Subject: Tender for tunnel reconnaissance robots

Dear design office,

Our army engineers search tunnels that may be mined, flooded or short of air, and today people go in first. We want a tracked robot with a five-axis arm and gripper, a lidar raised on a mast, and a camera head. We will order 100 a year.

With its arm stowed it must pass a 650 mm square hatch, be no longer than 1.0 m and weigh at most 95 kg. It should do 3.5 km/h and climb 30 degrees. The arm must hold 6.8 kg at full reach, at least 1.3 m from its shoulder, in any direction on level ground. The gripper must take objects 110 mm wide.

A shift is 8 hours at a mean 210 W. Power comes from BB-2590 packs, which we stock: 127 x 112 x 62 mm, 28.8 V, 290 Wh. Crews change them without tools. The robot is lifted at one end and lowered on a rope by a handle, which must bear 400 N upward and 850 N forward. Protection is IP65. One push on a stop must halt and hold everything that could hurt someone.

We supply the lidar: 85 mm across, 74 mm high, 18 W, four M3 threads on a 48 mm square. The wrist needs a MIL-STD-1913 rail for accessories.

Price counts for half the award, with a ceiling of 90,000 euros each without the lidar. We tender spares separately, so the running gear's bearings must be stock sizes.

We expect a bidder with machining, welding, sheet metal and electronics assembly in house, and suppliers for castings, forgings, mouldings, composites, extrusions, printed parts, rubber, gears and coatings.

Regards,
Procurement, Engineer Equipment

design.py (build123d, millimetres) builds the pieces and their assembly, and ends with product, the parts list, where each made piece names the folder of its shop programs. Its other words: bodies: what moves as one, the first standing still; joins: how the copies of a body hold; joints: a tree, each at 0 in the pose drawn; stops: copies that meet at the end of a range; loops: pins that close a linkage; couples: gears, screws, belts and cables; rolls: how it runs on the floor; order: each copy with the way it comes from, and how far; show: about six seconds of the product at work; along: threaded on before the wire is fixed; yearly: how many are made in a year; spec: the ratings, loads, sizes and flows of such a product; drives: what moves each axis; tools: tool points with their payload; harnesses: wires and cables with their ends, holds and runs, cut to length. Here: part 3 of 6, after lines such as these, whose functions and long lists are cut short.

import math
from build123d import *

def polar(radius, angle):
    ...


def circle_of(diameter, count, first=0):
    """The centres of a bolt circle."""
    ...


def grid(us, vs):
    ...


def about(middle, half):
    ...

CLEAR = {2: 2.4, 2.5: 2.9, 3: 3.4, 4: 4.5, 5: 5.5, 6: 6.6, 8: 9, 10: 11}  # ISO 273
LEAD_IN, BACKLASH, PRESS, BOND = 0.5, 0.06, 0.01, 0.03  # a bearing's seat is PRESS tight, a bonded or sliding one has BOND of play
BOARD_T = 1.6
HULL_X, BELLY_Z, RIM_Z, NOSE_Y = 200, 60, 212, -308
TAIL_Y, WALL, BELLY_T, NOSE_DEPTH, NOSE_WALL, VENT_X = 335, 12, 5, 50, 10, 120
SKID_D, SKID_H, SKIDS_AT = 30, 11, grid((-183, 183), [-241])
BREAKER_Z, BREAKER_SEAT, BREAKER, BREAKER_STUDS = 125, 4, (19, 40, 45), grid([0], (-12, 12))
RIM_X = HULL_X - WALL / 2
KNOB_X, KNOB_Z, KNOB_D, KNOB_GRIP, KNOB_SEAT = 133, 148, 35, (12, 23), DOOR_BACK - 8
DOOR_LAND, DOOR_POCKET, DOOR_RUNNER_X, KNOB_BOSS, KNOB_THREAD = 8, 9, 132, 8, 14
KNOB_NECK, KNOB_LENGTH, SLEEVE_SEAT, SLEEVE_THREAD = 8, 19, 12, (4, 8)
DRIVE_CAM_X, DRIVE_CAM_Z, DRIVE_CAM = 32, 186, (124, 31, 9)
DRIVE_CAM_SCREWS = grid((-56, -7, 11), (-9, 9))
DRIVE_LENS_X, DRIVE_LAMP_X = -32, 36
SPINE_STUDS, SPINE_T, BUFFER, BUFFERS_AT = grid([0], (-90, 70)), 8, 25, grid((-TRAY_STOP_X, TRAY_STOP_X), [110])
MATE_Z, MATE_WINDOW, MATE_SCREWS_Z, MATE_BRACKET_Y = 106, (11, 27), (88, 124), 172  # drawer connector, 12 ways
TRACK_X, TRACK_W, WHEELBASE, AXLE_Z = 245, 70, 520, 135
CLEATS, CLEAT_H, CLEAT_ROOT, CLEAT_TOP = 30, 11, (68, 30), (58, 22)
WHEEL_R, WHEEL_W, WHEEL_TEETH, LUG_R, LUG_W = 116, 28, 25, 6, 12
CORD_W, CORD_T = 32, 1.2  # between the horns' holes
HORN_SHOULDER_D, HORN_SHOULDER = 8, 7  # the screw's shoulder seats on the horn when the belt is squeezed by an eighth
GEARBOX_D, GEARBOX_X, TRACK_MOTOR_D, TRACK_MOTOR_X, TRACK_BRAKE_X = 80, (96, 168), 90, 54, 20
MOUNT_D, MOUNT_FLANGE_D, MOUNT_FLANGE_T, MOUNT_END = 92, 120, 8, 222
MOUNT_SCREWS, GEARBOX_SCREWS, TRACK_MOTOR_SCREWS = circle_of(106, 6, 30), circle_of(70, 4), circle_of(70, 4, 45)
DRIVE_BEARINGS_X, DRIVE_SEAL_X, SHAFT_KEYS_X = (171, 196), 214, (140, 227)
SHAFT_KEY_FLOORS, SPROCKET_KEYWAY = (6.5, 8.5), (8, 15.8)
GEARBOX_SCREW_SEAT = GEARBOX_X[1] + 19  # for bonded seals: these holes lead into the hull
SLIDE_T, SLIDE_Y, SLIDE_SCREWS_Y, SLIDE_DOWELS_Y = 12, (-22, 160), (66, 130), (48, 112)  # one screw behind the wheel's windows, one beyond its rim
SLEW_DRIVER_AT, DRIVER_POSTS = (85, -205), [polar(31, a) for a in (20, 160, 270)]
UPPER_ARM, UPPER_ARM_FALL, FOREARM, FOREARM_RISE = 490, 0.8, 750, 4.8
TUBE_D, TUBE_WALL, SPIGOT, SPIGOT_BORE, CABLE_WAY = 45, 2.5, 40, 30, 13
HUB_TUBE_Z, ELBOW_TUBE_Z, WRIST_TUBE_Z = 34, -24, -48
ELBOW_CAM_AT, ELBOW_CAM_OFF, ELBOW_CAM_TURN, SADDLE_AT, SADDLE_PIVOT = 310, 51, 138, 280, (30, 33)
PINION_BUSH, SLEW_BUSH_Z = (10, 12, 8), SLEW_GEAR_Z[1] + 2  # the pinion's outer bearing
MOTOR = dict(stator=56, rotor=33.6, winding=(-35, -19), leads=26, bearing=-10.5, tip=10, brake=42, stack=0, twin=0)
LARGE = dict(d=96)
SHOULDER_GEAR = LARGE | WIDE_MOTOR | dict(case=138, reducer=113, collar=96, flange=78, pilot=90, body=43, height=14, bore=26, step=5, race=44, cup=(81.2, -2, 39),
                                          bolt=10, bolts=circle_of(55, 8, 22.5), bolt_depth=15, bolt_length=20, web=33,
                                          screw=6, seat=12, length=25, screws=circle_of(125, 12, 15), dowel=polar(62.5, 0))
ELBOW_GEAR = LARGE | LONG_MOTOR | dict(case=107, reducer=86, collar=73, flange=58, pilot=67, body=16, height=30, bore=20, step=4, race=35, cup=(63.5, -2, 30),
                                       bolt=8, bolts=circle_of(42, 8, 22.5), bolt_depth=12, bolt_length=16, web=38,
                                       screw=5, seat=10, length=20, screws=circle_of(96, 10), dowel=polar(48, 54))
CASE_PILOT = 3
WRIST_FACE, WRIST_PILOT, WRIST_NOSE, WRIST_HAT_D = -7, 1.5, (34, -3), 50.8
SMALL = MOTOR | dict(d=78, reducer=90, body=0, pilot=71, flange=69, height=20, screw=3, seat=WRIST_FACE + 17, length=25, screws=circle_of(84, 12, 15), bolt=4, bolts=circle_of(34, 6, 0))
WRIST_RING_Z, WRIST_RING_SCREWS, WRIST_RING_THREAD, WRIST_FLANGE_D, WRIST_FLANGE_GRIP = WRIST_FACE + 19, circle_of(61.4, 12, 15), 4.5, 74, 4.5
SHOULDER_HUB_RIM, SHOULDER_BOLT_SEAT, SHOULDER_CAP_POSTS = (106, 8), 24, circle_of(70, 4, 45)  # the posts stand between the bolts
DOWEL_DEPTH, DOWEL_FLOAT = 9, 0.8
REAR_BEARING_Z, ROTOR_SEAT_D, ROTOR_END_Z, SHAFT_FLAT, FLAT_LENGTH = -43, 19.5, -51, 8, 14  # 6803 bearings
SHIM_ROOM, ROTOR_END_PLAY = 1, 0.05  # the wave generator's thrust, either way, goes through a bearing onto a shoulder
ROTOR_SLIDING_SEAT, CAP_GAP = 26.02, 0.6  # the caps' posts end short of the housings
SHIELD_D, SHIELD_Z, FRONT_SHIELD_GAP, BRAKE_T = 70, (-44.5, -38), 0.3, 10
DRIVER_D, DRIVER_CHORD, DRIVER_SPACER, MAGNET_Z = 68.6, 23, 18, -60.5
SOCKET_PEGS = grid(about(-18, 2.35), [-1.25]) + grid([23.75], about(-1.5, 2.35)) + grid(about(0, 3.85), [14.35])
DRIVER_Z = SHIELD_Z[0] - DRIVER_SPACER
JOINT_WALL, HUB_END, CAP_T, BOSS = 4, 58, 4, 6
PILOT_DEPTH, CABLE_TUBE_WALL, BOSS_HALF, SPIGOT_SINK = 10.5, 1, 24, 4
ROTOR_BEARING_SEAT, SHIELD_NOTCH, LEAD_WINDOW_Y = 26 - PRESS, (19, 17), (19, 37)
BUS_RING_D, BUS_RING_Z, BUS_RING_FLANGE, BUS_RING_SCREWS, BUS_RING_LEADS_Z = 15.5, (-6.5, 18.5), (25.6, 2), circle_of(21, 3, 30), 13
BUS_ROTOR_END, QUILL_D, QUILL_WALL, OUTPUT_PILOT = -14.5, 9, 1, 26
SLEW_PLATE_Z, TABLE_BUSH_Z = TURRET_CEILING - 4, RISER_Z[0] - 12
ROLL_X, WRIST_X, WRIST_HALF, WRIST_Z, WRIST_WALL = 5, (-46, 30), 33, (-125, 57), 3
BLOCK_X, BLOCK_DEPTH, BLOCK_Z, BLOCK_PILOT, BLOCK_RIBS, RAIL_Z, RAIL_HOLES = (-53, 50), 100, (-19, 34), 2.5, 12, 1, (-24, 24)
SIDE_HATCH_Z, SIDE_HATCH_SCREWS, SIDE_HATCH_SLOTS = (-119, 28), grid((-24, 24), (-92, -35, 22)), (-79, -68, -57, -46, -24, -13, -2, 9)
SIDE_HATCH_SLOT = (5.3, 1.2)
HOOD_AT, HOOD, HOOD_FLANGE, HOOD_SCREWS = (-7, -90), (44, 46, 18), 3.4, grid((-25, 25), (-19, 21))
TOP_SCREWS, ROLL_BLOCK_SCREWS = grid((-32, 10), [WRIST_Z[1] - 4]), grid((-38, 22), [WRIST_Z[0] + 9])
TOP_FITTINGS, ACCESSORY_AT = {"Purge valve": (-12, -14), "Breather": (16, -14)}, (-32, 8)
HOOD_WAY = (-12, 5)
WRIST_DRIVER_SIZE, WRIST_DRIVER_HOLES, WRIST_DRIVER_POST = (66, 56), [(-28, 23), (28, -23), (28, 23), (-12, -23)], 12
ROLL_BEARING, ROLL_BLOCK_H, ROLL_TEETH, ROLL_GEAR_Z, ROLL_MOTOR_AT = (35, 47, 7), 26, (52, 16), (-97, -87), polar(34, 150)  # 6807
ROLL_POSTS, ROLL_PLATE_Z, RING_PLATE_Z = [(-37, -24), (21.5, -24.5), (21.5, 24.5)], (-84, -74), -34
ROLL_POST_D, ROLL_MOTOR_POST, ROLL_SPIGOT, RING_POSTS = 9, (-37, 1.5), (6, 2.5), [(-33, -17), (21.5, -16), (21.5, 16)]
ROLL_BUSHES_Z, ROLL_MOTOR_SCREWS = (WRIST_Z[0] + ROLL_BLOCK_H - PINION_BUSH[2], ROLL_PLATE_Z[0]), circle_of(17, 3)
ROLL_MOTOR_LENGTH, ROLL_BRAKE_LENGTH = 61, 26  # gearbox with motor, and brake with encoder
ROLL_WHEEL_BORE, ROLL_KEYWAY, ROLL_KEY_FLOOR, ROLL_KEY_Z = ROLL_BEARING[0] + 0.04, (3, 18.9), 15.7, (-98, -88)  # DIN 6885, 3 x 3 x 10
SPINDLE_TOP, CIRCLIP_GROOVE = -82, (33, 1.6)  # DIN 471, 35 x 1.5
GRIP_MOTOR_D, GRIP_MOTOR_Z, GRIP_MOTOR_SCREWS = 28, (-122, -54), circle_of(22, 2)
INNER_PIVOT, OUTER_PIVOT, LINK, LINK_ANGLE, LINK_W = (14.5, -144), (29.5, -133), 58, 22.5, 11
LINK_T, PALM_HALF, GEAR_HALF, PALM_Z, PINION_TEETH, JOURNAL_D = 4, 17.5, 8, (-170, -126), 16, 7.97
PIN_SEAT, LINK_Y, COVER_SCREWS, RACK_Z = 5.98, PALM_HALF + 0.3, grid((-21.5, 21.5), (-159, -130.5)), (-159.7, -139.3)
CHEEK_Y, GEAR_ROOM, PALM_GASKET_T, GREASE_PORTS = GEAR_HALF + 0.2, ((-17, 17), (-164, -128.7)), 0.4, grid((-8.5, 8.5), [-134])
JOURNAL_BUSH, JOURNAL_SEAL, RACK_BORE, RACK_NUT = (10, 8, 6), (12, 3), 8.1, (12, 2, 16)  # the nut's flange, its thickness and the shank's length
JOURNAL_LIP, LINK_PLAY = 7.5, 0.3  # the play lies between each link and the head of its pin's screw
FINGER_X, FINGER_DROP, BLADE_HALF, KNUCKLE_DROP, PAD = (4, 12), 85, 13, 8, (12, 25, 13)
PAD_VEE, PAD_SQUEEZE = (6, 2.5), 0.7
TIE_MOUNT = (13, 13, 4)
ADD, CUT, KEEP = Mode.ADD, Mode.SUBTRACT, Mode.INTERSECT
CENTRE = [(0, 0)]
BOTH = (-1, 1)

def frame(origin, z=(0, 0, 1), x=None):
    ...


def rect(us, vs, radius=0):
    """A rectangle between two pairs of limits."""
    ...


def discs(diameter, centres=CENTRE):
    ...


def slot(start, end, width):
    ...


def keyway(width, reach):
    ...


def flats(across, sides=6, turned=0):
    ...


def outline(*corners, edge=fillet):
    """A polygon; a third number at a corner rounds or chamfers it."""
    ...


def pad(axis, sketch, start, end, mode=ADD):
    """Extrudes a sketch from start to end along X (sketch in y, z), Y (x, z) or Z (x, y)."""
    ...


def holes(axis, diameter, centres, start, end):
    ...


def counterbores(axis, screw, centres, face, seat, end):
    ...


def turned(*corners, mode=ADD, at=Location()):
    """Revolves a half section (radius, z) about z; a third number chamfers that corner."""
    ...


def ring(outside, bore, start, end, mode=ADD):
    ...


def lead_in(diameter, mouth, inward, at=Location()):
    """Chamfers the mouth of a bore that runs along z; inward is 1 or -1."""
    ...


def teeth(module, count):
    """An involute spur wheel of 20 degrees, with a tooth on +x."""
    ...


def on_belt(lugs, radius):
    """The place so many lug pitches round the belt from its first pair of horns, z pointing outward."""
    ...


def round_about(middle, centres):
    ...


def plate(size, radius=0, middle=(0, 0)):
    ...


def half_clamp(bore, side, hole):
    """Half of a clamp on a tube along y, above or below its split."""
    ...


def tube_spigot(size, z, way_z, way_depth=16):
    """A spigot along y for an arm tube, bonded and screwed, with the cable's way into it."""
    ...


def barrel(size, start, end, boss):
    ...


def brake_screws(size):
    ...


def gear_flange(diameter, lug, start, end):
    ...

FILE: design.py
def make_shoulder_hub():
    """The output side of the shoulder; its seal runs on the reducer's collar."""
    size, bore, start, (rim, rim_t) = SHOULDER_GEAR, LARGE["d"] - 2 * JOINT_WALL, HUB_TUBE_Z - BOSS_HALF, SHOULDER_HUB_RIM
    face, web, seal, pilot = size["height"], size["web"], size["collar"] + 6, (size["bore"] - BOND) / 2
    with BuildPart() as part:
        barrel(LARGE, start, HUB_END, about(HUB_TUBE_Z, BOSS_HALF))
        gear_flange(rim, rect(about(0, BOSS_HALF), (0, LARGE["d"] / 2 + BOSS)), start, start + rim_t)
        holes("Z", seal, CENTRE, start, face)
        lead_in(seal, start, 1)
        turned((0, start), (pilot, start, LEAD_IN), (pilot, face), (0, face))
        holes("Z", BUS_RING_D + 0.2, CENTRE, start, web)
        holes("Z", bore, CENTRE, web, HUB_END)
        for diameter, mouth, inward in ((BUS_RING_D + 0.2, web, -1), (bore, HUB_END, -1)):
            lead_in(diameter, mouth, inward)
        counterbores("Z", size["bolt"], size["bolts"], web, SHOULDER_BOLT_SEAT, face)
        holes("Z", 2.5, BUS_RING_SCREWS + SHOULDER_CAP_POSTS, web - 8, web)
        tube_spigot(LARGE, HUB_TUBE_Z, HUB_TUBE_Z + 7.5)
    return part.part


def make_joint_hub():
    """The output side of the elbow; its seal runs on the reducer's body."""
    size, bore = ELBOW_GEAR, LARGE["d"] - 2 * JOINT_WALL
    face, web, seal, pilot = size["height"], size["web"], size["reducer"] + 6, (size["bore"] - BOND) / 2
    tip = face - size["step"] + 1
    with BuildPart() as part:
        barrel(LARGE, 1, HUB_END, about(HUB_TUBE_Z, BOSS_HALF))
        holes("Z", seal, CENTRE, 1, 5)
        holes("Z", bore, CENTRE, 1, face)
        turned((0, tip), (pilot, tip, LEAD_IN), (pilot, face), (0, face))
        holes("Z", BUS_RING_D + 0.2, CENTRE, tip, web)
        holes("Z", bore, CENTRE, web, HUB_END)
        for diameter, mouth, inward in ((seal, 1, 1), (BUS_RING_D + 0.2, web, -1), (bore, HUB_END, -1)):
            lead_in(diameter, mouth, inward)
        holes("Z", CLEAR[size["bolt"]], size["bolts"], face, web)
        holes("Z", 2.5, BUS_RING_SCREWS, web - 5.5, web)
        holes("Z", 2.5, DRIVER_POSTS, face, web)
        tube_spigot(LARGE, HUB_TUBE_Z, HUB_TUBE_Z + 7.5, 19)
    return part.part


def joint_cap(size, posts):
    r, spigot = size["d"] / 2, size["d"] / 2 - JOINT_WALL - 0.05
    with BuildPart() as part:
        turned((0, 0), (spigot - 2.4, 0), (spigot - 2.4, -5), (spigot, -5, LEAD_IN), (spigot, -3.5), (spigot - 1.1, -3.5), (spigot - 1.1, -1.5), (spigot, -1.5),
               (spigot, 0), (r, 0), (r, CAP_T, 3), (0, CAP_T))
        holes("Z", CLEAR[2.5], posts, 0, CAP_T)
    return part.part


def make_large_cap():
    return joint_cap(LARGE, DRIVER_POSTS)


def make_shoulder_cap():
    return joint_cap(LARGE, SHOULDER_CAP_POSTS)


def make_small_cap():
    """Too narrow for a spigot: it seals on the housing's end face."""
    r = SMALL["d"] / 2
    with BuildPart() as part:
        turned((0, 0), (r, 0), (r, CAP_T, 2.5), (0, CAP_T))
        ring(2 * r - 1.8, 2 * r - 6.2, 0, 1.15, CUT)
        holes("Z", CLEAR[2.5], DRIVER_POSTS, 0, CAP_T)
    return part.part


def make_end_shield():
    back, front = SHIELD_Z
    with BuildPart() as part:
        turned((11.5, back), (SHIELD_D / 2 - 0.02, back, LEAD_IN), (SHIELD_D / 2 - 0.02, front, LEAD_IN), (ROTOR_BEARING_SEAT / 2, front, 0.3),
               (ROTOR_BEARING_SEAT / 2, REAR_BEARING_Z), (11.5, REAR_BEARING_Z))
        pad("Z", rect(about(0, SHIELD_NOTCH[0]), (SHIELD_NOTCH[1], SHIELD_D), 6), back, front, CUT)
        holes("Z", CLEAR[2.5], DRIVER_POSTS, back, front)
        holes("Z", 2.5, brake_screws(MOTOR), back, front)
    return part.part


def make_front_shield():
    """Carries the shoulder motor's front bearing and its shim; it is shut in behind the reducer's pilot."""
    r, seat, front, floor = SHOULDER_GEAR["pilot"] / 2 - 0.02, ROTOR_SLIDING_SEAT / 2, -CASE_PILOT - FRONT_SHIELD_GAP, SHOULDER_GEAR["bearing"] + 5 + SHIM_ROOM
    with BuildPart() as part:
        turned((seat, -PILOT_DEPTH, LEAD_IN), (r, -PILOT_DEPTH, LEAD_IN), (r, front, LEAD_IN), (11.5, front), (11.5, floor), (seat, floor))
    return part.part


def make_wrist_flange():
    """Closes the reducer's output ring, and carries the wrist block and the cable tube."""
    r, seat, pilot, bore = WRIST_FLANGE_D / 2, (SMALL["flange"] + BOND) / 2, OUTPUT_PILOT / 2 - 0.01, (CABLE_WAY + BOND) / 2
    lip, top = WRIST_RING_Z - WRIST_PILOT, SMALL["height"]
    with BuildPart() as part:
        turned((bore, WRIST_RING_Z), (seat, WRIST_RING_Z), (seat, lip, 0.3), (r, lip, LEAD_IN), (r, top, LEAD_IN), (pilot, top), (pilot, top + 2, LEAD_IN), (bore, top + 2, LEAD_IN))
        counterbores("Z", 3, WRIST_RING_SCREWS, top, WRIST_RING_Z + WRIST_FLANGE_GRIP, WRIST_RING_Z)
        holes("Z", SMALL["bolt"], SMALL["bolts"], WRIST_RING_Z, top)
    return part.part


def rotor_end():
    """The bore of what sits on a flat of the rotor shaft."""
    return discs(17 + BOND) & rect((-10, SHAFT_FLAT + BOND / 2), (-10, 10))


def rotor_flats(size):
    return (ROTOR_END_Z - size["stack"], SHIELD_Z[0] - size["stack"]), (size["tip"] - FLAT_LENGTH, size["tip"])


def rotor_journals(size):
    return (ROTOR_END_Z - size["stack"], SHIELD_Z[1] - size["stack"]), (size["bearing"], size["tip"])


def make_rotor_shaft(size):
    ((back, shield), (shoulder, front)), seat = rotor_journals(size), ROTOR_SEAT_D / 2
    with BuildPart() as part:
        turned((7, back), (8.5, back, 0.3), (8.5, shield), (seat, shield), (seat, shoulder), (8.5, shoulder), (8.5, front, 0.3), (7, front))
        for span in rotor_flats(size):
            pad("Z", rect((SHAFT_FLAT, 10), (-5, 5)), *span, CUT)
    return part.part


def output_face(size):
    return size["body"] + size["height"]


def make_cable_tube(size):
    """Turns with the output, and carries its magnet ring."""
    top = output_face(size) + (2 if size is SMALL else -size["step"])
    with BuildPart() as part:
        ring(CABLE_WAY, CABLE_WAY - 2 * CABLE_TUBE_WALL, MAGNET_Z - size["stack"] - size["twin"] - 0.5, top)
    return part.part


def make_shoulder_cable_tube():
    return make_cable_tube(SHOULDER_GEAR)


def make_stator(size):
    back, front = size["winding"]
    with BuildPart() as part:
        ring(size["stator"], size["rotor"] + 1, back - size["stack"], front)
    return part.part


def make_rotor(size):
    back, front = size["winding"]
    with BuildPart() as part:
        ring(size["rotor"], ROTOR_SEAT_D + 0.05, back - size["stack"] + 2, front - 2)
    return part.part


def raceway(radius, z):
    return (radius, z - 2), (radius + 2, z), (radius, z + 2)


def make_reducer_case(size):
    top, step, (cup, mouth, bottom) = output_face(size), size["step"], size["cup"]
    case, body, collar, pilot, flange = size["case"] / 2, size["reducer"] / 2, size["collar"] / 2, size["pilot"] / 2 - 0.01, size["flange"] / 2 + 0.05
    with BuildPart() as part:
        turned((cup / 2 + 0.1, -CASE_PILOT), (cup / 2 + 0.1, mouth + 19), (cup / 2 + 2, mouth + 19), (cup / 2 + 2, bottom + 1), (flange, bottom + 1),
               *raceway(flange, size["race"]), (flange, top - 1), (collar, top - 1, LEAD_IN), (collar, top - step), (body, top - step, LEAD_IN),
               (body, size["seat"]), (case, size["seat"], LEAD_IN), (case, 0), (pilot, 0), (pilot, -CASE_PILOT, LEAD_IN))
        holes("Z", CLEAR[size["screw"]], size["screws"], 0, size["seat"])
        holes("Z", 4, [size["dowel"]], 0, DOWEL_DEPTH)  # H7, for an m6 dowel
    return part.part


def make_reducer_output(size):
    """The output flange with the flexspline's cup."""
    top, step, (cup, mouth, bottom) = output_face(size), size["step"], size["cup"]
    flange, pilot = size["flange"] / 2, size["bore"] / 2
    with BuildPart() as part:
        turned((6.53, bottom - 2), (cup / 2 - 1, bottom - 2), (cup / 2 - 1, mouth), (cup / 2, mouth), (cup / 2, bottom), (flange, bottom), *raceway(flange, size["race"]),
               (flange, top, LEAD_IN), (pilot, top, LEAD_IN), (pilot, top - step), (6.53, top - step, LEAD_IN))
        holes("Z", size["bolt"], size["bolts"], top - size["bolt_depth"], top)
    return part.part


def make_wrist_reducer():
    """The bearing's outer ring with the hat-shaped flexspline, which stands still."""
    r, pilot, race, hat, brim = SMALL["reducer"] / 2, SMALL["pilot"] / 2, SMALL["flange"] / 2 + 0.05, WRIST_HAT_D / 2, WRIST_FACE + 3
    with BuildPart() as part:
        turned((pilot, WRIST_FACE, 0.3), (pilot, brim - 0.5), (hat - 1, brim - 0.5), (hat - 1, WRIST_RING_Z - 1), (hat, WRIST_RING_Z - 1), (hat, brim), (race, brim),
               *raceway(race, WRIST_FACE + 10), (race, SMALL["seat"]), (r, SMALL["seat"], 0.2), (r, WRIST_FACE, 0.2))
        holes("Z", CLEAR[SMALL["screw"]], SMALL["screws"], WRIST_FACE, SMALL["seat"])
    return part.part


def make_wrist_reducer_output():
    """The bearing's inner ring, which is also the circular spline."""
    r, spline = SMALL["flange"] / 2, WRIST_HAT_D / 2 + 0.1
    with BuildPart() as part:
        turned((spline, WRIST_FACE + 4.5), (r, WRIST_FACE + 4.5), *raceway(r, WRIST_FACE + 10), (r, WRIST_RING_Z, 0.3), (spline, WRIST_RING_Z))
        holes("Z", 3, WRIST_RING_SCREWS, WRIST_RING_Z - WRIST_RING_THREAD, WRIST_RING_Z)
    return part.part


def make_wave_generator(size, flexspline, start, end):
    """The cam with its bearing, on a rigid hub that is ordered bored for the rotor shaft."""
    with BuildPart() as part:
        ring(flexspline - 2.2, 14, start, end)
        ring(24, 14, size["tip"] - FLAT_LENGTH + 2, end)
        pad("Z", rotor_end(), *rotor_flats(size)[1], CUT)
    return part.part


def make_brake(size):
    face, twin = SHIELD_Z[0], size["twin"]
    with BuildPart() as part:
        ring(size["brake"], 20, face - BRAKE_T - twin, face)
        holes("Z", size["brake"] - 11, CENTRE, face - 3.6 - twin, face - 1.4)
        holes("Z", CLEAR[2.5], brake_screws(size), face - BRAKE_T - twin, face)
    return part.part


def make_brake_disc(size):
    with BuildPart() as part:
        pad("Z", discs(size["brake"] - 12) - rotor_end(), SHIELD_Z[0] - 3.5 - size["twin"], SHIELD_Z[0] - 1.5)
    return part.part


def make_joint_driver():
    with BuildPart() as part:
        pad("Z", discs(DRIVER_D) & rect(about(0, DRIVER_D), (-DRIVER_D, DRIVER_CHORD)), 0, BOARD_T)
        holes("Z", 13, CENTRE, 0, BOARD_T)
        holes("Z", 2.7, DRIVER_POSTS, 0, BOARD_T)
        holes("Z", 3, SOCKET_PEGS, 0, BOARD_T)  # Micro-Fit 3.0
    return part.part


def bus_ring_seat(start, end):
    holes("Z", BUS_RING_D + 0.2, CENTRE, start, end)
    holes("Z", 2.5, BUS_RING_SCREWS, start, end)


def make_bus_ring():
    r, (front, back), (flange, t) = BUS_RING_D / 2, BUS_RING_Z, BUS_RING_FLANGE
    with BuildPart() as part:
        turned((3.5, front), (r, front, LEAD_IN), (r, 0), (flange / 2, 0), (flange / 2, t), (r, t), (r, back, 1), (0, back), (0, 10), (5.05, 10), (5.05, 0), (3.5, 0))
        holes("Z", CLEAR[2.5], BUS_RING_SCREWS, 0, t)
    return part.part


def make_bus_ring_rotor():
    with BuildPart() as part:
        turned((0, BUS_ROTOR_END), (3.4, BUS_ROTOR_END, 0.3), (3.4, 0.05), (5, 0.05), (5, 9.95), (0, 9.95))
    return part.part


def quill(reach):
    """Holds a slip ring's rotor from the joint's far side; the rotor's leads lie still in it."""
    with BuildPart() as part:
        ring(QUILL_D, QUILL_D - 2 * QUILL_WALL, -reach, BUS_RING_Z[0] - 0.5)
    return part.part


def make_turret_quill():
    return quill(TABLE_BUSH_Z + 5 - SLEW_PLATE_Z)


def make_joint_quill(size):
    seat = BLOCK_Z[1] + BLOCK_PILOT if size is SMALL else size["body"] + size["web"]
    return quill(seat + size["stack"] + size["twin"] - DRIVER_Z + 2.5)


def make_quill_grommet():
    bore, seat, lip = QUILL_D / 2, CABLE_WAY / 2, CABLE_WAY / 2 + 0.9
    with BuildPart() as part:
        turned((bore, -0.8), (lip, -0.8), (lip, 0), (seat, 0), (seat, BOARD_T), (lip, BOARD_T), (lip, BOARD_T + 0.8), (bore, BOARD_T + 0.8))
    return part.part


def make_cable_bush():
    with BuildPart() as part:
        turned((2.9, -2.5, LEAD_IN), (CABLE_WAY / 2, -2.5, LEAD_IN), (CABLE_WAY / 2, 2.5, LEAD_IN), (2.9, 2.5, LEAD_IN))
    return part.part


def make_lead_bush():
    with BuildPart() as part:
        turned((2.1, -2.2, 0.3), (4, -2.2, 0.3), (4, 0, 0.3), (2.1, 0, 0.3))
    return part.part


def arm_tube(length, far):
    start, end = LARGE["d"] / 2 + BOSS, length - far["d"] / 2 - BOSS
    ring(TUBE_D, TUBE_D - 2 * TUBE_WALL, start, end)
    holes("Y", CLEAR[5], grid([0], (start + SPIGOT / 2, end - SPIGOT / 2)), -TUBE_D, TUBE_D)


def make_upper_arm_tube():
    with BuildPart() as part:
        arm_tube(UPPER_ARM, LARGE)
    return part.part


def make_forearm_tube():
    with BuildPart() as part:
        arm_tube(FOREARM, SMALL)
        with Locations(frame((0, 0, ELBOW_CAM_AT), (*polar(1, 90 + ELBOW_CAM_TURN), 0))):
            Cylinder(4, TUBE_D, align=(Align.CENTER, Align.CENTER, Align.MIN), mode=CUT)
    return part.part


def make_elbow_camera_shell():
    """Eight-sided, with a pad on every other face; it looks toward -y."""
    with BuildPart() as part:
        with BuildSketch(Plane.XZ.offset(-10)):
            with Locations((0, ELBOW_CAM_OFF)):
                RegularPolygon(24, 8, major_radius=False, rotation=22.5)
        extrude(amount=68)
        chamfer(part.edges().group_by(Axis.Y)[0], 6)
        pad("Y", plate((54, 14), 1.5, (0, ELBOW_CAM_OFF)) + plate((14, 27), 1.5, (0, ELBOW_CAM_OFF + 13.5)), -46, 4)
        half_clamp(TUBE_D, 1, 5)
        holes("Y", 24.3, [(0, ELBOW_CAM_OFF)], -58, -24)
        holes("Y", 20, [(0, ELBOW_CAM_OFF)], -24, 7)
        pad("Z", rect((-5, 5), (-7, 7), 4), 0, ELBOW_CAM_OFF, CUT)
    return part.part


def make_elbow_camera():
    with BuildPart() as part:
        turned((0, 0), (12, 0), (12, 33, 1), (8, 33), (4, 31), (0, 31))
    return part.part


# ---------------------------------------------------------------- Wrist


def make_wrist_block():
    """x points down the hand, y aft, z along the pitch axis."""
    (top, bottom), depth, (start, end) = BLOCK_X, BLOCK_DEPTH, BLOCK_Z
    with BuildPart() as part:
        pad("Z", outline((top, -depth / 2, 3), (bottom, -depth / 2, 3), (bottom, depth / 2, 36), (top, depth / 2, 24)), start, end)
        turned((0, end), (OUTPUT_PILOT / 2 - 0.05, end), (OUTPUT_PILOT / 2 - 0.05, end + BLOCK_PILOT, LEAD_IN), (0, end + BLOCK_PILOT))
        holes("Z", SMALL["reducer"] + 6, CENTRE, start, start + 4)
        lead_in(SMALL["reducer"] + 6, start, 1)
        holes("Z", SMALL["reducer"] + 2, CENTRE, start, SMALL["height"])
        holes("Z", OUTPUT_PILOT, CENTRE, SMALL["height"], SMALL["height"] + 3)
        bus_ring_seat(SMALL["height"], end + BLOCK_PILOT)
        holes("Z", CLEAR[SMALL["bolt"]], SMALL["bolts"], start, end)
        for x in range(-26, 27, 10):
            pad("Z", slot((x, -depth), (x, -depth / 2 + 9), 6.5), end - BLOCK_RIBS, end, CUT)
        holes("Y", 4, grid(RAIL_HOLES, [RAIL_Z]), -depth / 2, -depth / 2 + 8.5)
        holes("X", 12, [(ACCESSORY_AT[1], -5)], top, top + 13)  # M12 x 1 for the parking socket
    return part.part


def make_wrist_rail():
    """MIL-STD-1913, along x."""
    with BuildPart() as part:
        half = [(7.8, 0), (7.8, 2.6), (10.6, 5.4), (10.6, 6.2), (7.8, 9)]
        pad("X", outline(*half, *[(-y, z) for y, z in reversed(half)]), -48, 48)
        for x in range(-40, 41, 10):
            pad("Z", rect(about(x, 2.65), (-12, 12)), 6, 9, CUT)
        pad("Z", slot((-10, 0), (10, 0), 6.5), 6, 9, CUT)
        holes("Z", 8.4, grid(RAIL_HOLES, [0]), 4, 9)
        holes("Z", CLEAR[4], grid(RAIL_HOLES, [0]), 0, 4)
    return part.part


def wrist_section(inset, radius):
    return rect((WRIST_X[0] + inset, WRIST_X[1] - inset), about(0, WRIST_HALF - inset), radius)


def make_wrist_case():
    left, right = WRIST_X
    with BuildPart() as part:
        pad("Z", wrist_section(0, 5) - wrist_section(WRIST_WALL, 2), *WRIST_Z)
        holes("X", OUTPUT_PILOT, CENTRE, left, left + WRIST_WALL)
        holes("X", CLEAR[SMALL["bolt"]], [(y, -x) for x, y in SMALL["bolts"]], left, left + WRIST_WALL)
        pad("X", rect((-19.5, 19.5), (-80, 22), 6), right - WRIST_WALL, right, CUT)
        holes("X", 3, SIDE_HATCH_SCREWS, right - WRIST_WALL, right)
        holes("Y", CLEAR[3], ROLL_BLOCK_SCREWS, -WRIST_HALF, WRIST_HALF)
        holes("Y", CLEAR[3], TOP_SCREWS, 0, WRIST_HALF)
        holes("Y", 2.5, round_about(HOOD_AT, HOOD_SCREWS), -WRIST_HALF, 0)
        holes("Y", 8, round_about(HOOD_AT, [HOOD_WAY]), -WRIST_HALF, 0)
    return part.part


def make_wrist_hatch():
    face = WRIST_X[1]
    with BuildPart() as part:
        pad("X", rect((-28, 28), SIDE_HATCH_Z, 4), face, face + 11)
        pad("X", rect((-18, 18), (SIDE_HATCH_Z[0] + 6, SIDE_HATCH_Z[1] - 6), 8), face, face + 8, CUT)
        for z in SIDE_HATCH_SLOTS:
            pad("X", rect((-28, 28), about(z, SIDE_HATCH_SLOT[0] / 2)), face + 11 - SIDE_HATCH_SLOT[1], face + 11, CUT)
        counterbores("X", 3, SIDE_HATCH_SCREWS, face + 11, face + 7, face)
    return part.part


def wrist_driver_posts():
    return [(sum(WRIST_X) / 2 + u, -v) for u, v in WRIST_DRIVER_HOLES]


def make_wrist_top():
    top = WRIST_Z[1]
    with BuildPart() as part:
        pad("Z", wrist_section(0, 5), top, top + 3)
        pad("Z", wrist_section(WRIST_WALL + 0.15, 3), top - 8, top)
        holes("Z", 12, [ACCESSORY_AT], top - 8, top + 3)  # M12 x 1
        holes("Z", 6, list(TOP_FITTINGS.values()), top - 8, top + 3)
        holes("Z", CLEAR[2.5], wrist_driver_posts(), top - 8, top + 3)
        holes("Y", 3, TOP_SCREWS, WRIST_HALF - 13, WRIST_HALF)
    return part.part


def make_purge_valve():
    with BuildPart() as part:
        turned((0, -7), (3, -7), (3, 0), (4.5, 0), (4.5, 14, 2), (0, 14))
        pad("Z", flats(11), 0, 4)
    return part.part


def make_breather():
    with BuildPart() as part:
        turned((0, -7), (3, -7), (3, 0), (5.5, 0), (5.5, 4), (8.5, 4), (8.5, 13, 1), (0, 13))
        holes("Z", 2.4, circle_of(18, 12), 4, 13)
    return part.part


def make_wrist_driver():
    with BuildPart() as part:
        pad("Z", plate(WRIST_DRIVER_SIZE, 3), 0, BOARD_T)
        holes("Z", 11, [(ACCESSORY_AT[0] - sum(WRIST_X) / 2, -ACCESSORY_AT[1])], 0, BOARD_T)
        holes("Z", 2.7, WRIST_DRIVER_HOLES, 0, BOARD_T)
    return part.part

def make_camera_hood():
    """Open below, where the gripper camera looks at the fingers."""
    width, height, depth = HOOD
    with BuildPart() as part:
        pad("Y", rect(about(0, width / 2 + 6.5), (-height / 2, height / 2 + 3), 3), -HOOD_FLANGE, 0)
        pad("X", outline((0, height / 2), (-depth + 7, height / 2), (-depth, 3), (-depth, -height / 2), (0, -height / 2)), -width / 2, width / 2)
        pad("X", rect((-depth + 4, 0), (-height / 2, 11)), -width / 2 + 3, width / 2 - 3, CUT)
        holes("Y", CLEAR[2.5], HOOD_SCREWS, -HOOD_FLANGE, 0)
    return part.part


def make_gripper_camera():
    width, height, depth = HOOD
    with BuildPart() as part:
        pad("X", rect((-depth + 4.1, -0.1), (-height / 2 + 2, -6)), -width / 2 + 3.1, width / 2 - 3.1)
        pad("Z", discs(10, [(-HOOD_AT[0], -7)]), -height / 2, -height / 2 + 2)
    return part.part


def make_roll_block():
    low, (_, outside, width) = WRIST_Z[0], ROLL_BEARING
    top = low + ROLL_BLOCK_H
    with BuildPart() as part:
        pad("Z", wrist_section(WRIST_WALL + 0.15, 3), low, top)
        holes("Z", outside - 3, CENTRE, low, top)
        for mouth, inward in ((low, 1), (top, -1)):
            holes("Z", outside - PRESS, CENTRE, mouth, mouth + inward * width)
            lead_in(outside - PRESS, mouth, inward)
        pad("Z", discs(ROLL_POST_D, [*ROLL_POSTS, ROLL_MOTOR_POST]), top, ROLL_PLATE_Z[0])
        pad("Z", discs(ROLL_SPIGOT[0] - BOND, ROLL_POSTS[::2]), top, ROLL_PLATE_Z[0] + ROLL_SPIGOT[1])  # these keep the pinion's two bushes in line
        holes("Z", 3, [*ROLL_POSTS, ROLL_MOTOR_POST], ROLL_PLATE_Z[0] - 8, ROLL_PLATE_Z[1])
        holes("Z", PINION_BUSH[1] - 2 * PRESS, [ROLL_MOTOR_AT], ROLL_BUSHES_Z[0] - 1, top)
        for side in BOTH:
            holes("Y", 3, ROLL_BLOCK_SCREWS, side * WRIST_HALF, side * (WRIST_HALF - 13))
    return part.part


def make_roll_wheel():
    low = WRIST_Z[0] + ROLL_BLOCK_H
    with BuildPart() as part:
        pad("Z", teeth(1, ROLL_TEETH[0]), *ROLL_GEAR_Z)
        pad("Z", discs(40), low, ROLL_GEAR_Z[0])
        holes("Z", ROLL_WHEEL_BORE, CENTRE, low, ROLL_GEAR_Z[1])
        pad("Z", keyway(*ROLL_KEYWAY), low, ROLL_GEAR_Z[1], CUT)
    return part.part


def make_circlip():
    with BuildPart() as part:
        pad("Z", discs(40.5) + discs(5.5, grid([19.3], (-3.5, 3.5))) - discs(CIRCLIP_GROOVE[0]) - rect((0, 25), (-0.7, 0.7)) - discs(2.5, grid([19.3], (-3.5, 3.5))), 0, 1.5)
    return part.part


def roll_shaft_end(play=0):
    return discs(6 + play) & rect((-4, 2.4 + play / 2), (-4, 4))


def make_roll_pinion():
    """Runs in a bush on each side, and floats on the motor's shaft, which only turns it."""
    width, journal, collar = PINION_BUSH[2], PINION_BUSH[0] / 2, PINION_BUSH[1] / 2
    low, high = ROLL_BUSHES_Z[0] + 0.2, ROLL_BUSHES_Z[1] + width - 0.2
    with BuildPart() as part:
        pad("Z", teeth(1, ROLL_TEETH[1]), *ROLL_GEAR_Z)
        turned((0, low), (journal, low, 0.3), (journal, low + width), (collar, low + width), (collar, high - width), (journal, high - width), (journal, high, 0.3), (0, high))
        pad("Z", roll_shaft_end(2 * BOND), low, high, CUT)
    return part.part


def make_roll_motor_plate():
    with BuildPart() as part:
        pad("Z", wrist_section(WRIST_WALL + 0.5, 3) - rect((-27, -10), (-40, -20), 5.5), *ROLL_PLATE_Z)
        holes("Z", ROLL_BEARING[0] + 7, CENTRE, *ROLL_PLATE_Z)
        holes("Z", PINION_BUSH[1] - 2 * PRESS, [ROLL_MOTOR_AT], *ROLL_PLATE_Z)  # one bore for the bush and the motor's pilot
        holes("Z", CLEAR[2.5], round_about(ROLL_MOTOR_AT, ROLL_MOTOR_SCREWS), *ROLL_PLATE_Z)
        holes("Z", CLEAR[3], [*ROLL_POSTS, ROLL_MOTOR_POST], *ROLL_PLATE_Z)
        holes("Z", ROLL_SPIGOT[0], ROLL_POSTS[::2], ROLL_PLATE_Z[0], ROLL_PLATE_Z[0] + ROLL_SPIGOT[1] + 0.5)
        holes("Z", 3, RING_POSTS, *ROLL_PLATE_Z)
    return part.part


def make_roll_motor():
    face, pilot = ROLL_PLATE_Z[1], PINION_BUSH[1] / 2 - 0.02
    back = face + ROLL_MOTOR_LENGTH
    end = back + ROLL_BRAKE_LENGTH
    with BuildPart() as part:
        turned((3.05, face - 1.8), (pilot, face - 1.8), (pilot, face), (11, face), (11, back, 1), (8, back), (8, end, 1), (0, end),
               (0, face + 10), (3.05, face + 10))
        holes("Z", 2.5, ROLL_MOTOR_SCREWS, face, face + 7)
    return part.part


def make_roll_motor_shaft():
    with BuildPart() as part:
        pad("Z", discs(6), ROLL_PLATE_Z[1] - 1.8, ROLL_PLATE_Z[1] + 9.9)
        pad("Z", roll_shaft_end(), ROLL_PLATE_Z[1] - 20, ROLL_PLATE_Z[1])
    return part.part


def make_slip_ring_plate():
    with BuildPart() as part:
        pad("Z", outline((-42, -29, 3), (-30, -29), (-26, -19), (-10, -19), (-6, -29), (26, -29, 3), (26, 29, 3), (14, 29), (-14, 10), (-18, -2), (-42, -16)), 0, 3)
        holes("Z", 13, CENTRE, 0, 3)
        holes("Z", 2.5, circle_of(20, 3), 0, 3)
        holes("Z", CLEAR[3], RING_POSTS, 0, 3)
    return part.part


def make_slip_ring():
    with BuildPart() as part:
        turned((2.55, -3), (6.25, -3), (6.25, 0), (13, 0), (13, 2), (6.25, 2), (6.25, 14), (0, 14), (0, 10), (4.05, 10), (4.05, 2), (2.55, 2))
        holes("Z", CLEAR[2.5], circle_of(20, 3), 0, 2)
    return part.part


def make_slip_ring_rotor():
    with BuildPart() as part:
        turned((0, -6), (2.5, -6), (2.5, 2.05), (4, 2.05), (4, 9.95), (0, 9.95))
    return part.part


# ---------------------------------------------------------------- Gripper


def pivots(pivot):
    return [(side * pivot[0], pivot[1]) for side in BOTH]


def palm_outline():
    low, top = PALM_Z
    return outline((-36, top, 4), (-36, top - 14, 6), (-22, low, 6), (22, low, 6), (36, top - 14, 6), (36, top, 4))


def gear_room():
    return slot(*pivots(INNER_PIVOT), 19.5) + rect(*GEAR_ROOM, 3.2)


def journal_seats(side):
    """For a bush, and a seal outside it."""
    holes("Y", JOURNAL_BUSH[0] - 2 * PRESS, pivots(INNER_PIVOT), 0, side * PALM_HALF)
    holes("Y", JOURNAL_SEAL[0], pivots(INNER_PIVOT), side * (PALM_HALF - JOURNAL_SEAL[1]), side * PALM_HALF)


def make_palm():
    """One piece with the roll spindle, in which the gripper's motor sits."""
    face, spindle, key, (floor, ceiling) = PALM_GASKET_T - CHEEK_Y, ROLL_BEARING[0] / 2, ROLL_KEYWAY[0], GEAR_ROOM[1]
    with BuildPart() as part:
        pad("Y", palm_outline(), face, PALM_HALF)
        turned((0, PALM_Z[1]), (19.5, PALM_Z[1]), (19.5, WRIST_Z[0]), (spindle, WRIST_Z[0]), (spindle, SPINDLE_TOP, LEAD_IN), (0, SPINDLE_TOP))
        ring(2 * spindle + 1, CIRCLIP_GROOVE[0], ROLL_GEAR_Z[1], ROLL_GEAR_Z[1] + CIRCLIP_GROOVE[1], CUT)
        pad("Y", slot((0, ROLL_KEY_Z[0] + key / 2), (0, ROLL_KEY_Z[1] - key / 2), key - 2 * PRESS), -spindle, -ROLL_KEY_FLOOR, CUT)
        holes("Z", GRIP_MOTOR_D + 0.1, CENTRE, GRIP_MOTOR_Z[0], SPINDLE_TOP)
        pad("Y", gear_room(), face, CHEEK_Y, CUT)
        holes("Z", 8.5, CENTRE, ceiling, GRIP_MOTOR_Z[0])
        holes("Z", CLEAR[3], GRIP_MOTOR_SCREWS, ceiling, GRIP_MOTOR_Z[0])
        holes("Z", 5, GRIP_MOTOR_SCREWS, PALM_Z[0], floor)  # a driver reaches the motor's screws through these; sealing screws close them
        journal_seats(1)
        holes("Y", PIN_SEAT, pivots(OUTER_PIVOT), face, PALM_HALF)
        holes("Y", 3, COVER_SCREWS, face, 3)
    return part.part


def make_palm_cover():
    with BuildPart() as part:
        pad("Y", palm_outline(), -PALM_HALF, -CHEEK_Y)
        journal_seats(-1)
        holes("Y", PIN_SEAT, pivots(OUTER_PIVOT), -PALM_HALF, 0)
        holes("Y", 2.5, GREASE_PORTS, -PALM_HALF, 0)
        counterbores("Y", 3, COVER_SCREWS, -PALM_HALF, 2 - PALM_HALF, 0)
    return part.part


def make_journal_seal():
    """Drawn free: its lip is smaller than the journal, and its rim larger than the seat."""
    lip, outside, width = JOURNAL_LIP / 2, JOURNAL_SEAL[0] / 2 + 0.1, JOURNAL_SEAL[1]
    with BuildPart() as part:
        turned((lip + 1, 0), (outside, 0, 0.3), (outside, width), (lip + 0.5, width), (lip, width - 0.5), (lip, width - 1.5))
    return part.part


def make_palm_gasket():
    """Drawn as cut; the cover squeezes it by a fifth."""
    with BuildPart() as part:
        pad("Y", palm_outline() - gear_room() - discs(6.2, pivots(OUTER_PIVOT)) - discs(CLEAR[3], COVER_SCREWS), -CHEEK_Y, 1.25 * PALM_GASKET_T - CHEEK_Y)
    return part.part


def link_drive(play=0):
    return discs(JOURNAL_D + play) & rect((-5, 5), about(0, 3 + play / 2))


def make_finger_pinion():
    end = LINK_Y + LINK_T - 0.25
    with BuildPart() as part:
        pad("Z", teeth(1, PINION_TEETH), -GEAR_HALF, GEAR_HALF)
        pad("Z", discs(JOURNAL_D), -LINK_Y, LINK_Y)
        pad("Z", link_drive(), -end, end)
        for side in BOTH:
            holes("Z", 4, CENTRE, side * end, side * (end - 10.5))
    return part.part


def make_rack_nut():
    """Bonded into the rack; its flange takes the grip's pull."""
    (flange, thick, length), shank, low = RACK_NUT, RACK_BORE / 2 - BOND, RACK_Z[0]
    with BuildPart() as part:
        turned((0, low - thick), (flange / 2, low - thick, 0.3), (flange / 2, low), (shank, low), (shank, low + length, 0.3), (0, low + length))
        holes("Z", 6, CENTRE, low - thick, low + length)
    return part.part


def make_grip_rack():
    """Hardened like its pinions: the flanks bear 900 MPa at the rated force, and 1270 at a full grip."""
    line = INNER_PIVOT[0] - PINION_TEETH / 2
    half = [math.pi / 4 + 0.03 + depth * math.tan(math.radians(20)) for depth in (-1.25, 1)]
    with BuildPart() as part:
        pad("Z", plate((2 * line + 2, 2 * GEAR_HALF + 0.2)), *RACK_Z)
        for side in BOTH:
            for k in range(-5, 2):
                z = INNER_PIVOT[1] + k * math.pi
                root, tip = side * (line - 1.25), side * (line + 1)
                pad("Y", outline((root, z - half[0]), (tip, z - half[1]), (tip, z + half[1]), (root, z + half[0])), -PALM_HALF, PALM_HALF, CUT)
        holes("Z", RACK_BORE, CENTRE, *RACK_Z)
    return part.part


def make_grip_motor():
    with BuildPart() as part:
        turned((3.05, GRIP_MOTOR_Z[0]), (GRIP_MOTOR_D / 2, GRIP_MOTOR_Z[0], 1), (GRIP_MOTOR_D / 2, GRIP_MOTOR_Z[1], 1), (0, GRIP_MOTOR_Z[1]),
               (0, GRIP_MOTOR_Z[0] + 12), (8.05, GRIP_MOTOR_Z[0] + 12), (8.05, GRIP_MOTOR_Z[0] + 5), (3.05, GRIP_MOTOR_Z[0] + 5))
        holes("Z", 3, GRIP_MOTOR_SCREWS, GRIP_MOTOR_Z[0], GRIP_MOTOR_Z[0] + 6.5)
    return part.part


def make_grip_lead_screw():
    with BuildPart() as part:
        pad("Z", discs(6), RACK_Z[0] - 2, GRIP_MOTOR_Z[0] + 6)
        pad("Z", discs(16), GRIP_MOTOR_Z[0] + 5.05, GRIP_MOTOR_Z[0] + 11.95)
    return part.part


def make_inner_link():
    with BuildPart() as part:
        pad("Z", slot((0, 0), (LINK, 0), LINK_W) + discs(13) - link_drive(BOND), -LINK_T / 2, LINK_T / 2)
        holes("Z", 6.1, [(LINK, 0)], -LINK_T, LINK_T)
    return part.part


def make_outer_link():
    with BuildPart() as part:
        pad("Z", slot((0, 0), (LINK, 0), LINK_W), -LINK_T / 2, LINK_T / 2)
        holes("Z", 6.1, grid((0, LINK), [0]), -LINK_T, LINK_T)
    return part.part


def make_link_pin():
    end = LINK_Y + LINK_T + LINK_PLAY
    with BuildPart() as part:
        turned((0, -end), (3, -end, 0.3), (3, end, 0.3), (0, end))
        for side in BOTH:
            holes("Z", 4, CENTRE, side * end, side * (end - 10.5))
    return part.part


def make_finger():
    """About its inner pin, gripping toward -x."""
    outer = OUTER_PIVOT[0] - INNER_PIVOT[0], OUTER_PIVOT[1] - INNER_PIVOT[1]
    with BuildPart() as part:
        blade = outline((0, 0), (FINGER_X[0], -16, 12), (FINGER_X[0], -FINGER_DROP), (FINGER_X[1], -FINGER_DROP, 5), (FINGER_X[1], -14, 12), outer)
        with BuildSketch() as side_view:
            add(slot((0, 0), outer, LINK_W) + blade)
            fillet([v for v in side_view.vertices() if -7 < v.Y < 6 and (0.5 < v.X < 2.5 or v.X > 13)], 5.5)
        pad("Y", side_view.sketch, -PALM_HALF, PALM_HALF)
        for side in BOTH:
            pad("Y", rect(about(0, LINK), (-FINGER_DROP, -KNUCKLE_DROP)), side * BLADE_HALF, side * PALM_HALF, CUT)
        holes("Y", PIN_SEAT, [(0, 0), outer], -PALM_HALF, PALM_HALF)
    return part.part


def make_finger_pad():
    """Its vee keeps a bar from swinging."""
    face, middle, (width, depth) = FINGER_X[0] - PAD[0], PAD[2] / 2 - FINGER_DROP, PAD_VEE
    with BuildPart() as part:
        pad("Y", rect((face, FINGER_X[0]), about(middle, PAD[2] / 2), 1), *about(0, PAD[1] / 2))
        pad("Y", outline((face, middle - width / 2), (face + depth, middle), (face, middle + width / 2)), *about(0, PAD[1] / 2), CUT)
    return part.part


def make_tie_mount():
    with BuildPart() as part:
        pad("Z", plate(TIE_MOUNT, 2), 0, 1.2)
        pad("Z", plate((8, 6)), 1.2, TIE_MOUNT[2])
        pad("Z", plate((4, 6)), 1.2, TIE_MOUNT[2] - 1.2, CUT)
    return part.part


# ---------------------------------------------------------------- Parts list, places and order of assembly

PIECES, PLACES, BODIES, JOINS, ORDER = {}, {}, {"chassis": []}, [], []
JOINTS, COUPLES, LOOPS, STOPS, DRIVES, HARNESSES = [], [], [], [], [], []
RIGHT, LEFT, AFT, FORE, UP, DOWN = (1, 0, 0), (-1, 0, 0), (0, 1, 0), (0, -1, 0), (0, 0, 1), (0, 0, -1)
AL, AL_HARD, AL_SHEET = "aluminium 6061-T6", "aluminium 7075-T6", "aluminium 5052-H32"
STEEL, STAINLESS, ACETAL = "alloy steel 42CrMo4", "stainless steel 304", "acetal (POM)"
HULL_GREY, ARM_GREY, MID_GREY, PALE, BLACK = "#33363d paint", "#3c3a33 paint", "#5c5b54 paint", "#b4b6aa paint", "#1b1b1c paint"
BLACK_PLASTIC = "#1d1d1f plastic"
# All screws are A2-70 unless named otherwise, and are set in medium threadlocker, which also seals tapped through holes.
SCREW_KINDS = {"Cap": "ISO4762 {}", "Button": "ISO7380 {}", "Set": "ISO4026 {}", "Alloy cap": "ISO4762 {} 12.9",
               "Sealing button": "ISO7380 {} with an O-ring under its head"}


def thread(d, start, end, male=False, pitch=None):
    coarse = {2: 0.4, 2.5: 0.45, 3: 0.5, 4: 0.7, 5: 0.8, 6: 1, 8: 1.25, 10: 1.5, 12: 1.75, 16: 2}
    return {"male": male, "d": d, "pitch": pitch or coarse[d], "from": start, "to": end}


def tapped(d, centres, start, end):
    return [thread(d, (x, y, start), (x, y, end)) for x, y in centres]


def made(material, finish, *names, **words):
    for name in names:
        PIECES[name] = {"folder": name.lower().replace(" ", "_"), "material": material, "finish": finish, **words}


def bought(name, title, finish=None, grams=None, **words):
    PIECES[name] = {"bought": title, **({"finish": finish} if finish else {}), **({"grams": grams} if grams else {}), **words}


def spot(place, x=0, y=0, z=0):
    """A point of a placed piece, in the product's frame."""
    return [round(v, 4) for v in (place * Pos(x, y, z)).position]


def way(place, direction=UP):
    """A direction of a placed piece, in the product's frame."""
    return [round(v, 7) for v in (place * Pos(*direction)).position - place.position]


def copy(piece, body, place):
    PLACES.setdefault(piece, []).append(place)
    name = f"{piece}-{len(PLACES[piece])}"
    BODIES.setdefault(body, []).append(name)
    return name


def step(steps, names, come=None, travel=200, **words):
    steps.append({"put": names, **({"from": come, "travel": travel} if come else {}), **words})
    return names


def put(steps, piece, body, place=Location(), come=None, **words):
    """One copy, brought in from the side that come points to."""
    return step(steps, [copy(piece, body, place)], come, **words)[0]


def put_group(steps, name, inner, come, **words):
    steps.append({"group": name, "steps": inner})
    step(steps, ["@" + name], come, **words)


def screws(steps, kind, d, length, body, points, out=UP, place=Location(), singly=False, path=None):
    """Screws whose heads bear at points of a placed piece, and look toward out."""
    piece = f"{kind} screw M{d}x{length}"
    bought(piece, SCREW_KINDS[kind].format(f"M{d}x{length}"), "blackened steel" if kind == "Alloy cap" else "stainless steel")
    names = [copy(piece, body, place * frame(point, out)) for point in points]
    for some in [[name] for name in names] if singly else [names]:
        step(steps, some, **({"path": path} if path else {"come": way(place, out), "travel": length + 5}))


def at_x(x, centres):
    return [(x, y, z) for y, z in centres]


def at_y(y, centres):
    return [(x, y, z) for x, z in centres]


def at_z(z, centres):
    return [(x, y, z) for x, y in centres]


def join(first, second, how):
    JOINS.append([first, second, how])


def bearing(steps, size, inner_body, outer_body, place, come):
    """Both rings of a ball bearing: gives the inner and the outer copy."""
    return step(steps, [copy(f"Bearing {size} inner", inner_body, place), copy(f"Bearing {size} outer", outer_body, place)], come)


def hinge(name, on, moves, at, axis, **words):
    JOINTS.append({"name": name, "type": "hinge", "on": on, "moves": moves, "at": at, "axis": axis, **words})


def from_the_base(joints, body="chassis"):
    return [each for joint in joints if joint["on"] == body for each in (joint, *from_the_base(joints, joint["moves"]))]


def copies(piece, shape):
    return [place * shape for place in PLACES[piece]]


# The hull is TIG welded in a jig; then its rim is faced, its drive seats are bored in line, and it is tapped and painted.
made(AL, HULL_GREY, "Hull nose", "Hull side", "Hull tail", "Hull belly")
made(AL_HARD, HULL_GREY, "Hinge block")
made(AL, "#41454b paint", "End cover")
made(AL, BLACK, "Drive camera bezel", "Sprocket hub", "Idler hub", "Sprocket cap", "Idler cap", "Drive mount", "Tensioner block", "Side frame", "Frame post")
made(AL_HARD, BLACK, "Tensioner slide", threads=[thread(20, (0, 0, HULL_X + SLIDE_T), (0, 0, HULL_X), pitch=1.5)])
made(AL_SHEET, "aluminium", "Battery tray", "Pack bulkhead", "Socket bracket")
made(STAINLESS, "stainless steel", "Roller axle", "Knob sleeve")
made(STAINLESS, "stainless steel", "Knob", threads=[thread(8, (0, 0, -KNOB_NECK), (0, 0, -KNOB_LENGTH), male=True)])
made(STEEL, "nickel", "Drive shaft")
made(STEEL, "nickel", "Idler axle", threads=[thread(20, (0, 0, HULL_X + SLIDE_T - 2.5), (0, 0, HULL_X + 0.5), male=True, pitch=1.5)])
made(ACETAL, BLACK_PLASTIC, "Track wheel", "Roller", "Guide horn", "Tray rail")
made(AL, "aluminium", "Tray spine", "Tray stop", "Hull skid")
made("rubber NR", "#55575a rubber", "Track belt", "Belt liner")
bought("Belt cord", f"endless wound aramid cord band {CORD_W}x{CORD_T}, 1783 long, RFL dipped, 25 kN", "#c9b04a plastic", 75, material="fabric")
made("foam", "black rubber", "Door gasket")  # closed-cell silicone sponge
PIECES["Hull nose"]["threads"] = [thread(8, (x, NOSE_Y, KNOB_Z), (x, NOSE_Y + KNOB_THREAD, KNOB_Z)) for x in (-KNOB_X, KNOB_X)]
bought("Vent", "membrane vent M12x1.5 IP68", BLACK_PLASTIC, 3, threads=[thread(12, (0, 0, 0), (0, 0, -10), male=True, pitch=1.5)])
bought("Drive camera", "sealed wide-angle Ethernet camera module 9-36 V 2 W", "#4a4a44 plastic", 30)
bought("Drive lamp", "potted white and infrared LED lamp module 9-36 V 4 W", "#6fa58c plastic", 20)
bought("Battery", "BB-2590 lithium-ion pack 28.8 V 10 Ah 290 Wh with protection and thermistor", "#6b6a50 plastic", 1400)
bought("Battery plug", "BB-2590 mating plug SC-C-179492 with leads, sections in series", BLACK_PLASTIC, 12, material="PA6")
for half in ("plug", "socket"):
    bought(f"Tray {half}", f"blind-mate drawer connector, {half} with solder cups, 12 ways, 9 A", BLACK_PLASTIC, 15, threads=[thread(3, (0, 0, z), (0, 6, z)) for z in MATE_SCREWS_Z])
bought("Main switch", "main switch and magnetic circuit breaker 40 A 80 V DC, M12x1 bushing, M5 studs", BLACK_PLASTIC, 60, threads=[thread(12, (0, 0, 0), (0, 0, 10), True, 1)])
bought("Switch boot", "toggle sealing boot with M12x1 nut, IP67", "black rubber", 5, threads=[thread(12, (0, 0, 0), (0, 0, 5), pitch=1)])
bought("Camera O-ring", "ORING 15x1.5")
bought("Tray buffer", f"rubber buffer {BUFFER}x{BUFFER}, 55 Shore A", "black rubber", 14, material="rubber EPDM")
bought("Spine stud", "STUD M3x15")
bought("Pack pad", "self-adhesive firm foam strip 210x40x3 with a PTFE face", "black rubber", 8, material="foam")
bought("Spine nut", "ISO4032 M3", "stainless steel")
bought("Tensioner nut", "ISO4035 M8", "stainless steel")
bought("Hinge pin", "ISO2338 4x20")
bought("Horn screw", "truss head shoulder screw M6x12, shoulder 8x7, A2", "stainless steel", 7, threads=[thread(6, (0, 0, -HORN_SHOULDER), (0, 0, -19), male=True)])
for part in ("inner", "outer"):
    bought(f"Bearing 6205 {part}", "sealed ball bearing 6205-2RS 25x52x15", "steel", 64)
    bought(f"Bearing 6002 {part}", "sealed stainless ball bearing 6002-2RS 15x32x9", "steel", 15)
bought("Idler seal", "radial lip seal 32x42x4 NBR", "black rubber", 5, material="rubber NBR")
bought("Slide dowel", "ISO2338 10x20", "stainless steel")
bought("Slide washer", "washer 8.4x24x2 A2", "stainless steel", 6)
bought("Tray grip", "edge trim 7x13 for 2 mm sheet, 72 long", "black rubber", 6, material="rubber EPDM")
bought("Shaft seal", "radial lip seal 25x40x7 NBR", "black rubber", 10, material="rubber NBR")
bought("Mount O-ring", "ORING 89x2")
bought("Bonded seal", "bonded seal M5, 5.7x9x1, stainless ring with NBR lip", "stainless steel", 0.3)
bought("Gearbox key", "parallel key DIN 6885 A 6x6x25", "steel", 7)
bought("Sprocket key", "parallel key DIN 6885 A 8x7x28", "steel", 11)
bought("Axle washer", "washer 8.4x30x2.5 A2", "stainless steel", 13)
bought("Roller washer", "washer 6.4x18x1.6 A2", "stainless steel", 3)
TRACK_GEARBOX = "planetary gearbox size 80, 40:1, 110 N m, keyed hollow output"
bought("Track gearbox", TRACK_GEARBOX, "blackened steel", 1900,
       threads=tapped(5, GEARBOX_SCREWS, GEARBOX_X[1], GEARBOX_X[1] - 12) + tapped(5, TRACK_MOTOR_SCREWS, GEARBOX_X[0], GEARBOX_X[0] + 12))
bought("Track gearbox output", TRACK_GEARBOX, "steel", 220)
bought("Track gearbox sun", TRACK_GEARBOX, "steel", 25)
TRACK_MOTOR = "flat brushless motor 90 mm 28 V 400 W, 1.05 N m at 3600 rpm, with Hall sensors, encoder and spring-applied brake"
bought("Track motor", TRACK_MOTOR, "aluminium", 1000)
bought("Track motor rotor", TRACK_MOTOR, "steel", 450)

belly = put(ORDER, "Hull belly", "chassis")
nose = put(ORDER, "Hull nose", "chassis", come=FORE)
tail = put(ORDER, "Hull tail", "chassis", come=UP)
for side in BOTH:
    wall = put(ORDER, "Hull side", "chassis", Pos(side * RIM_X, 0, 0), (side, 0, 0))
    for other in (belly, nose, tail):
        join(wall, other, "weld")
join(nose, belly, "weld")
join(tail, belly, "weld")
step(ORDER, [copy("Hull skid", "chassis", frame(point, DOWN)) for point in at_z(BELLY_Z, SKIDS_AT)], DOWN, 30)
screws(ORDER, "Cap", 5, 10, "chassis", at_z(BELLY_Z - 5, SKIDS_AT), DOWN)
put(ORDER, "Vent", "chassis", frame((VENT_X, TAIL_Y, DRIVE_CAM_Z), AFT), AFT)
MAIN_SWITCH = frame((0, TAIL_Y - WALL, BREAKER_Z), AFT, LEFT)
put(ORDER, "Main switch", "chassis", MAIN_SWITCH, FORE, travel=40)
put(ORDER, "Switch boot", "chassis", MAIN_SWITCH * Pos(0, 0, BREAKER_SEAT), AFT)

DRIVE_CAMS = frame((DRIVE_CAM_X, NOSE_Y, DRIVE_CAM_Z), FORE, RIGHT), frame((-DRIVE_CAM_X, TAIL_Y, DRIVE_CAM_Z), AFT, LEFT)
for place in DRIVE_CAMS:
    for piece, x in (("Drive camera", DRIVE_LENS_X), ("Drive lamp", DRIVE_LAMP_X)):
        bench = []
        module = put(bench, piece, "chassis", place * Pos(x, 0, 0))
        put(bench, "Camera O-ring", "chassis", place * Pos(x, 0, -4.1), way(place, DOWN), travel=15)
        put_group(ORDER, module.lower(), bench, way(place))
    put(ORDER, "Drive camera bezel", "chassis", place, way(place))
    screws(ORDER, "Button", 3, 16, "chassis", at_z(DRIVE_CAM[2], DRIVE_CAM_SCREWS), place=place)


def wheel_place(belt, side, y):
    """A wheel on the axle at y, turned so that a notch takes the belt's outermost lug."""
    lug = max(((belt * on_belt(k, WHEEL_R)).position for k in range(2 * CLEATS)), key=lambda point: point.Y * y)
    return frame((0, y, AXLE_Z), (side, 0, 0), (0, lug.Y - y, lug.Z - AXLE_Z))


def track_drive(name, fixed, turning):
    """Mount, shaft, gearbox and motor are built on the bench, and go into the hull's side as one."""
    out, inward, wheel, rotor, bench, on_shaft = way(fixed), way(fixed, DOWN), f"{name} sprocket", f"{name} track rotor", [], []
    mount = put(bench, "Drive mount", "chassis", fixed)
    shaft = put(on_shaft, "Drive shaft", wheel, turning)
    for x, come in zip(DRIVE_BEARINGS_X, (inward, out)):
        inner, outer = bearing(on_shaft, 6205, wheel, "chassis", fixed * Pos(0, 0, x), come)
        join(inner, shaft, "press")
        join(outer, mount, "press")
    join(put(on_shaft, "Gearbox key", wheel, turning * Pos(SHAFT_KEY_FLOORS[0], 0, SHAFT_KEYS_X[0]), way(turning, RIGHT)), shaft, "press")
    put_group(bench, f"{name} shaft", on_shaft, inward)
    join(put(bench, "Shaft seal", "chassis", fixed * Pos(0, 0, DRIVE_SEAL_X), out), mount, "press")
    join(put(bench, "Sprocket key", wheel, turning * Pos(SHAFT_KEY_FLOORS[1], 0, SHAFT_KEYS_X[1]), way(turning, RIGHT)), shaft, "press")
    gearbox = [copy("Track gearbox", "chassis", fixed), copy("Track gearbox output", wheel, turning), copy("Track gearbox sun", rotor, fixed)]
    step(bench, gearbox, inward)
    step(bench, [copy("Bonded seal", "chassis", fixed * Pos(*point)) for point in at_z(GEARBOX_SCREW_SEAT, GEARBOX_SCREWS)], out)
    screws(bench, "Cap", 5, 30, "chassis", at_z(GEARBOX_SCREW_SEAT + 1, GEARBOX_SCREWS), place=fixed)
    motor = step(bench, [copy("Track motor", "chassis", fixed), copy("Track motor rotor", rotor, fixed)], inward)
    join(motor[1], gearbox[2], "press")
    screws(bench, "Cap", 5, 50, "chassis", at_z(TRACK_MOTOR_X, TRACK_MOTOR_SCREWS), DOWN, fixed)
    put(bench, "Mount O-ring", "chassis", fixed * Pos(0, 0, HULL_X - 5.5), inward)
    put_group(ORDER, f"{name} drive", bench, out)
    screws(ORDER, "Cap", 6, 20, "chassis", at_z(HULL_X + MOUNT_FLANGE_T, MOUNT_SCREWS), place=fixed)
    put(ORDER, "Sprocket hub", wheel, turning, out)
    hinge(f"{name} track", "chassis", wheel, spot(fixed, z=TRACK_X), RIGHT)
    hinge(rotor, "chassis", rotor, spot(fixed, z=TRACK_MOTOR_X), RIGHT)
    COUPLES.append({"follows": rotor, "drive": f"{name} track", "ratio": 40, "between": [gearbox[2], gearbox[1]], "unit": True})
    DRIVES.append({"joint": f"{name} track", "by": motor, "rated": 36, "peak": 75, "speed": 540, "brake": True})
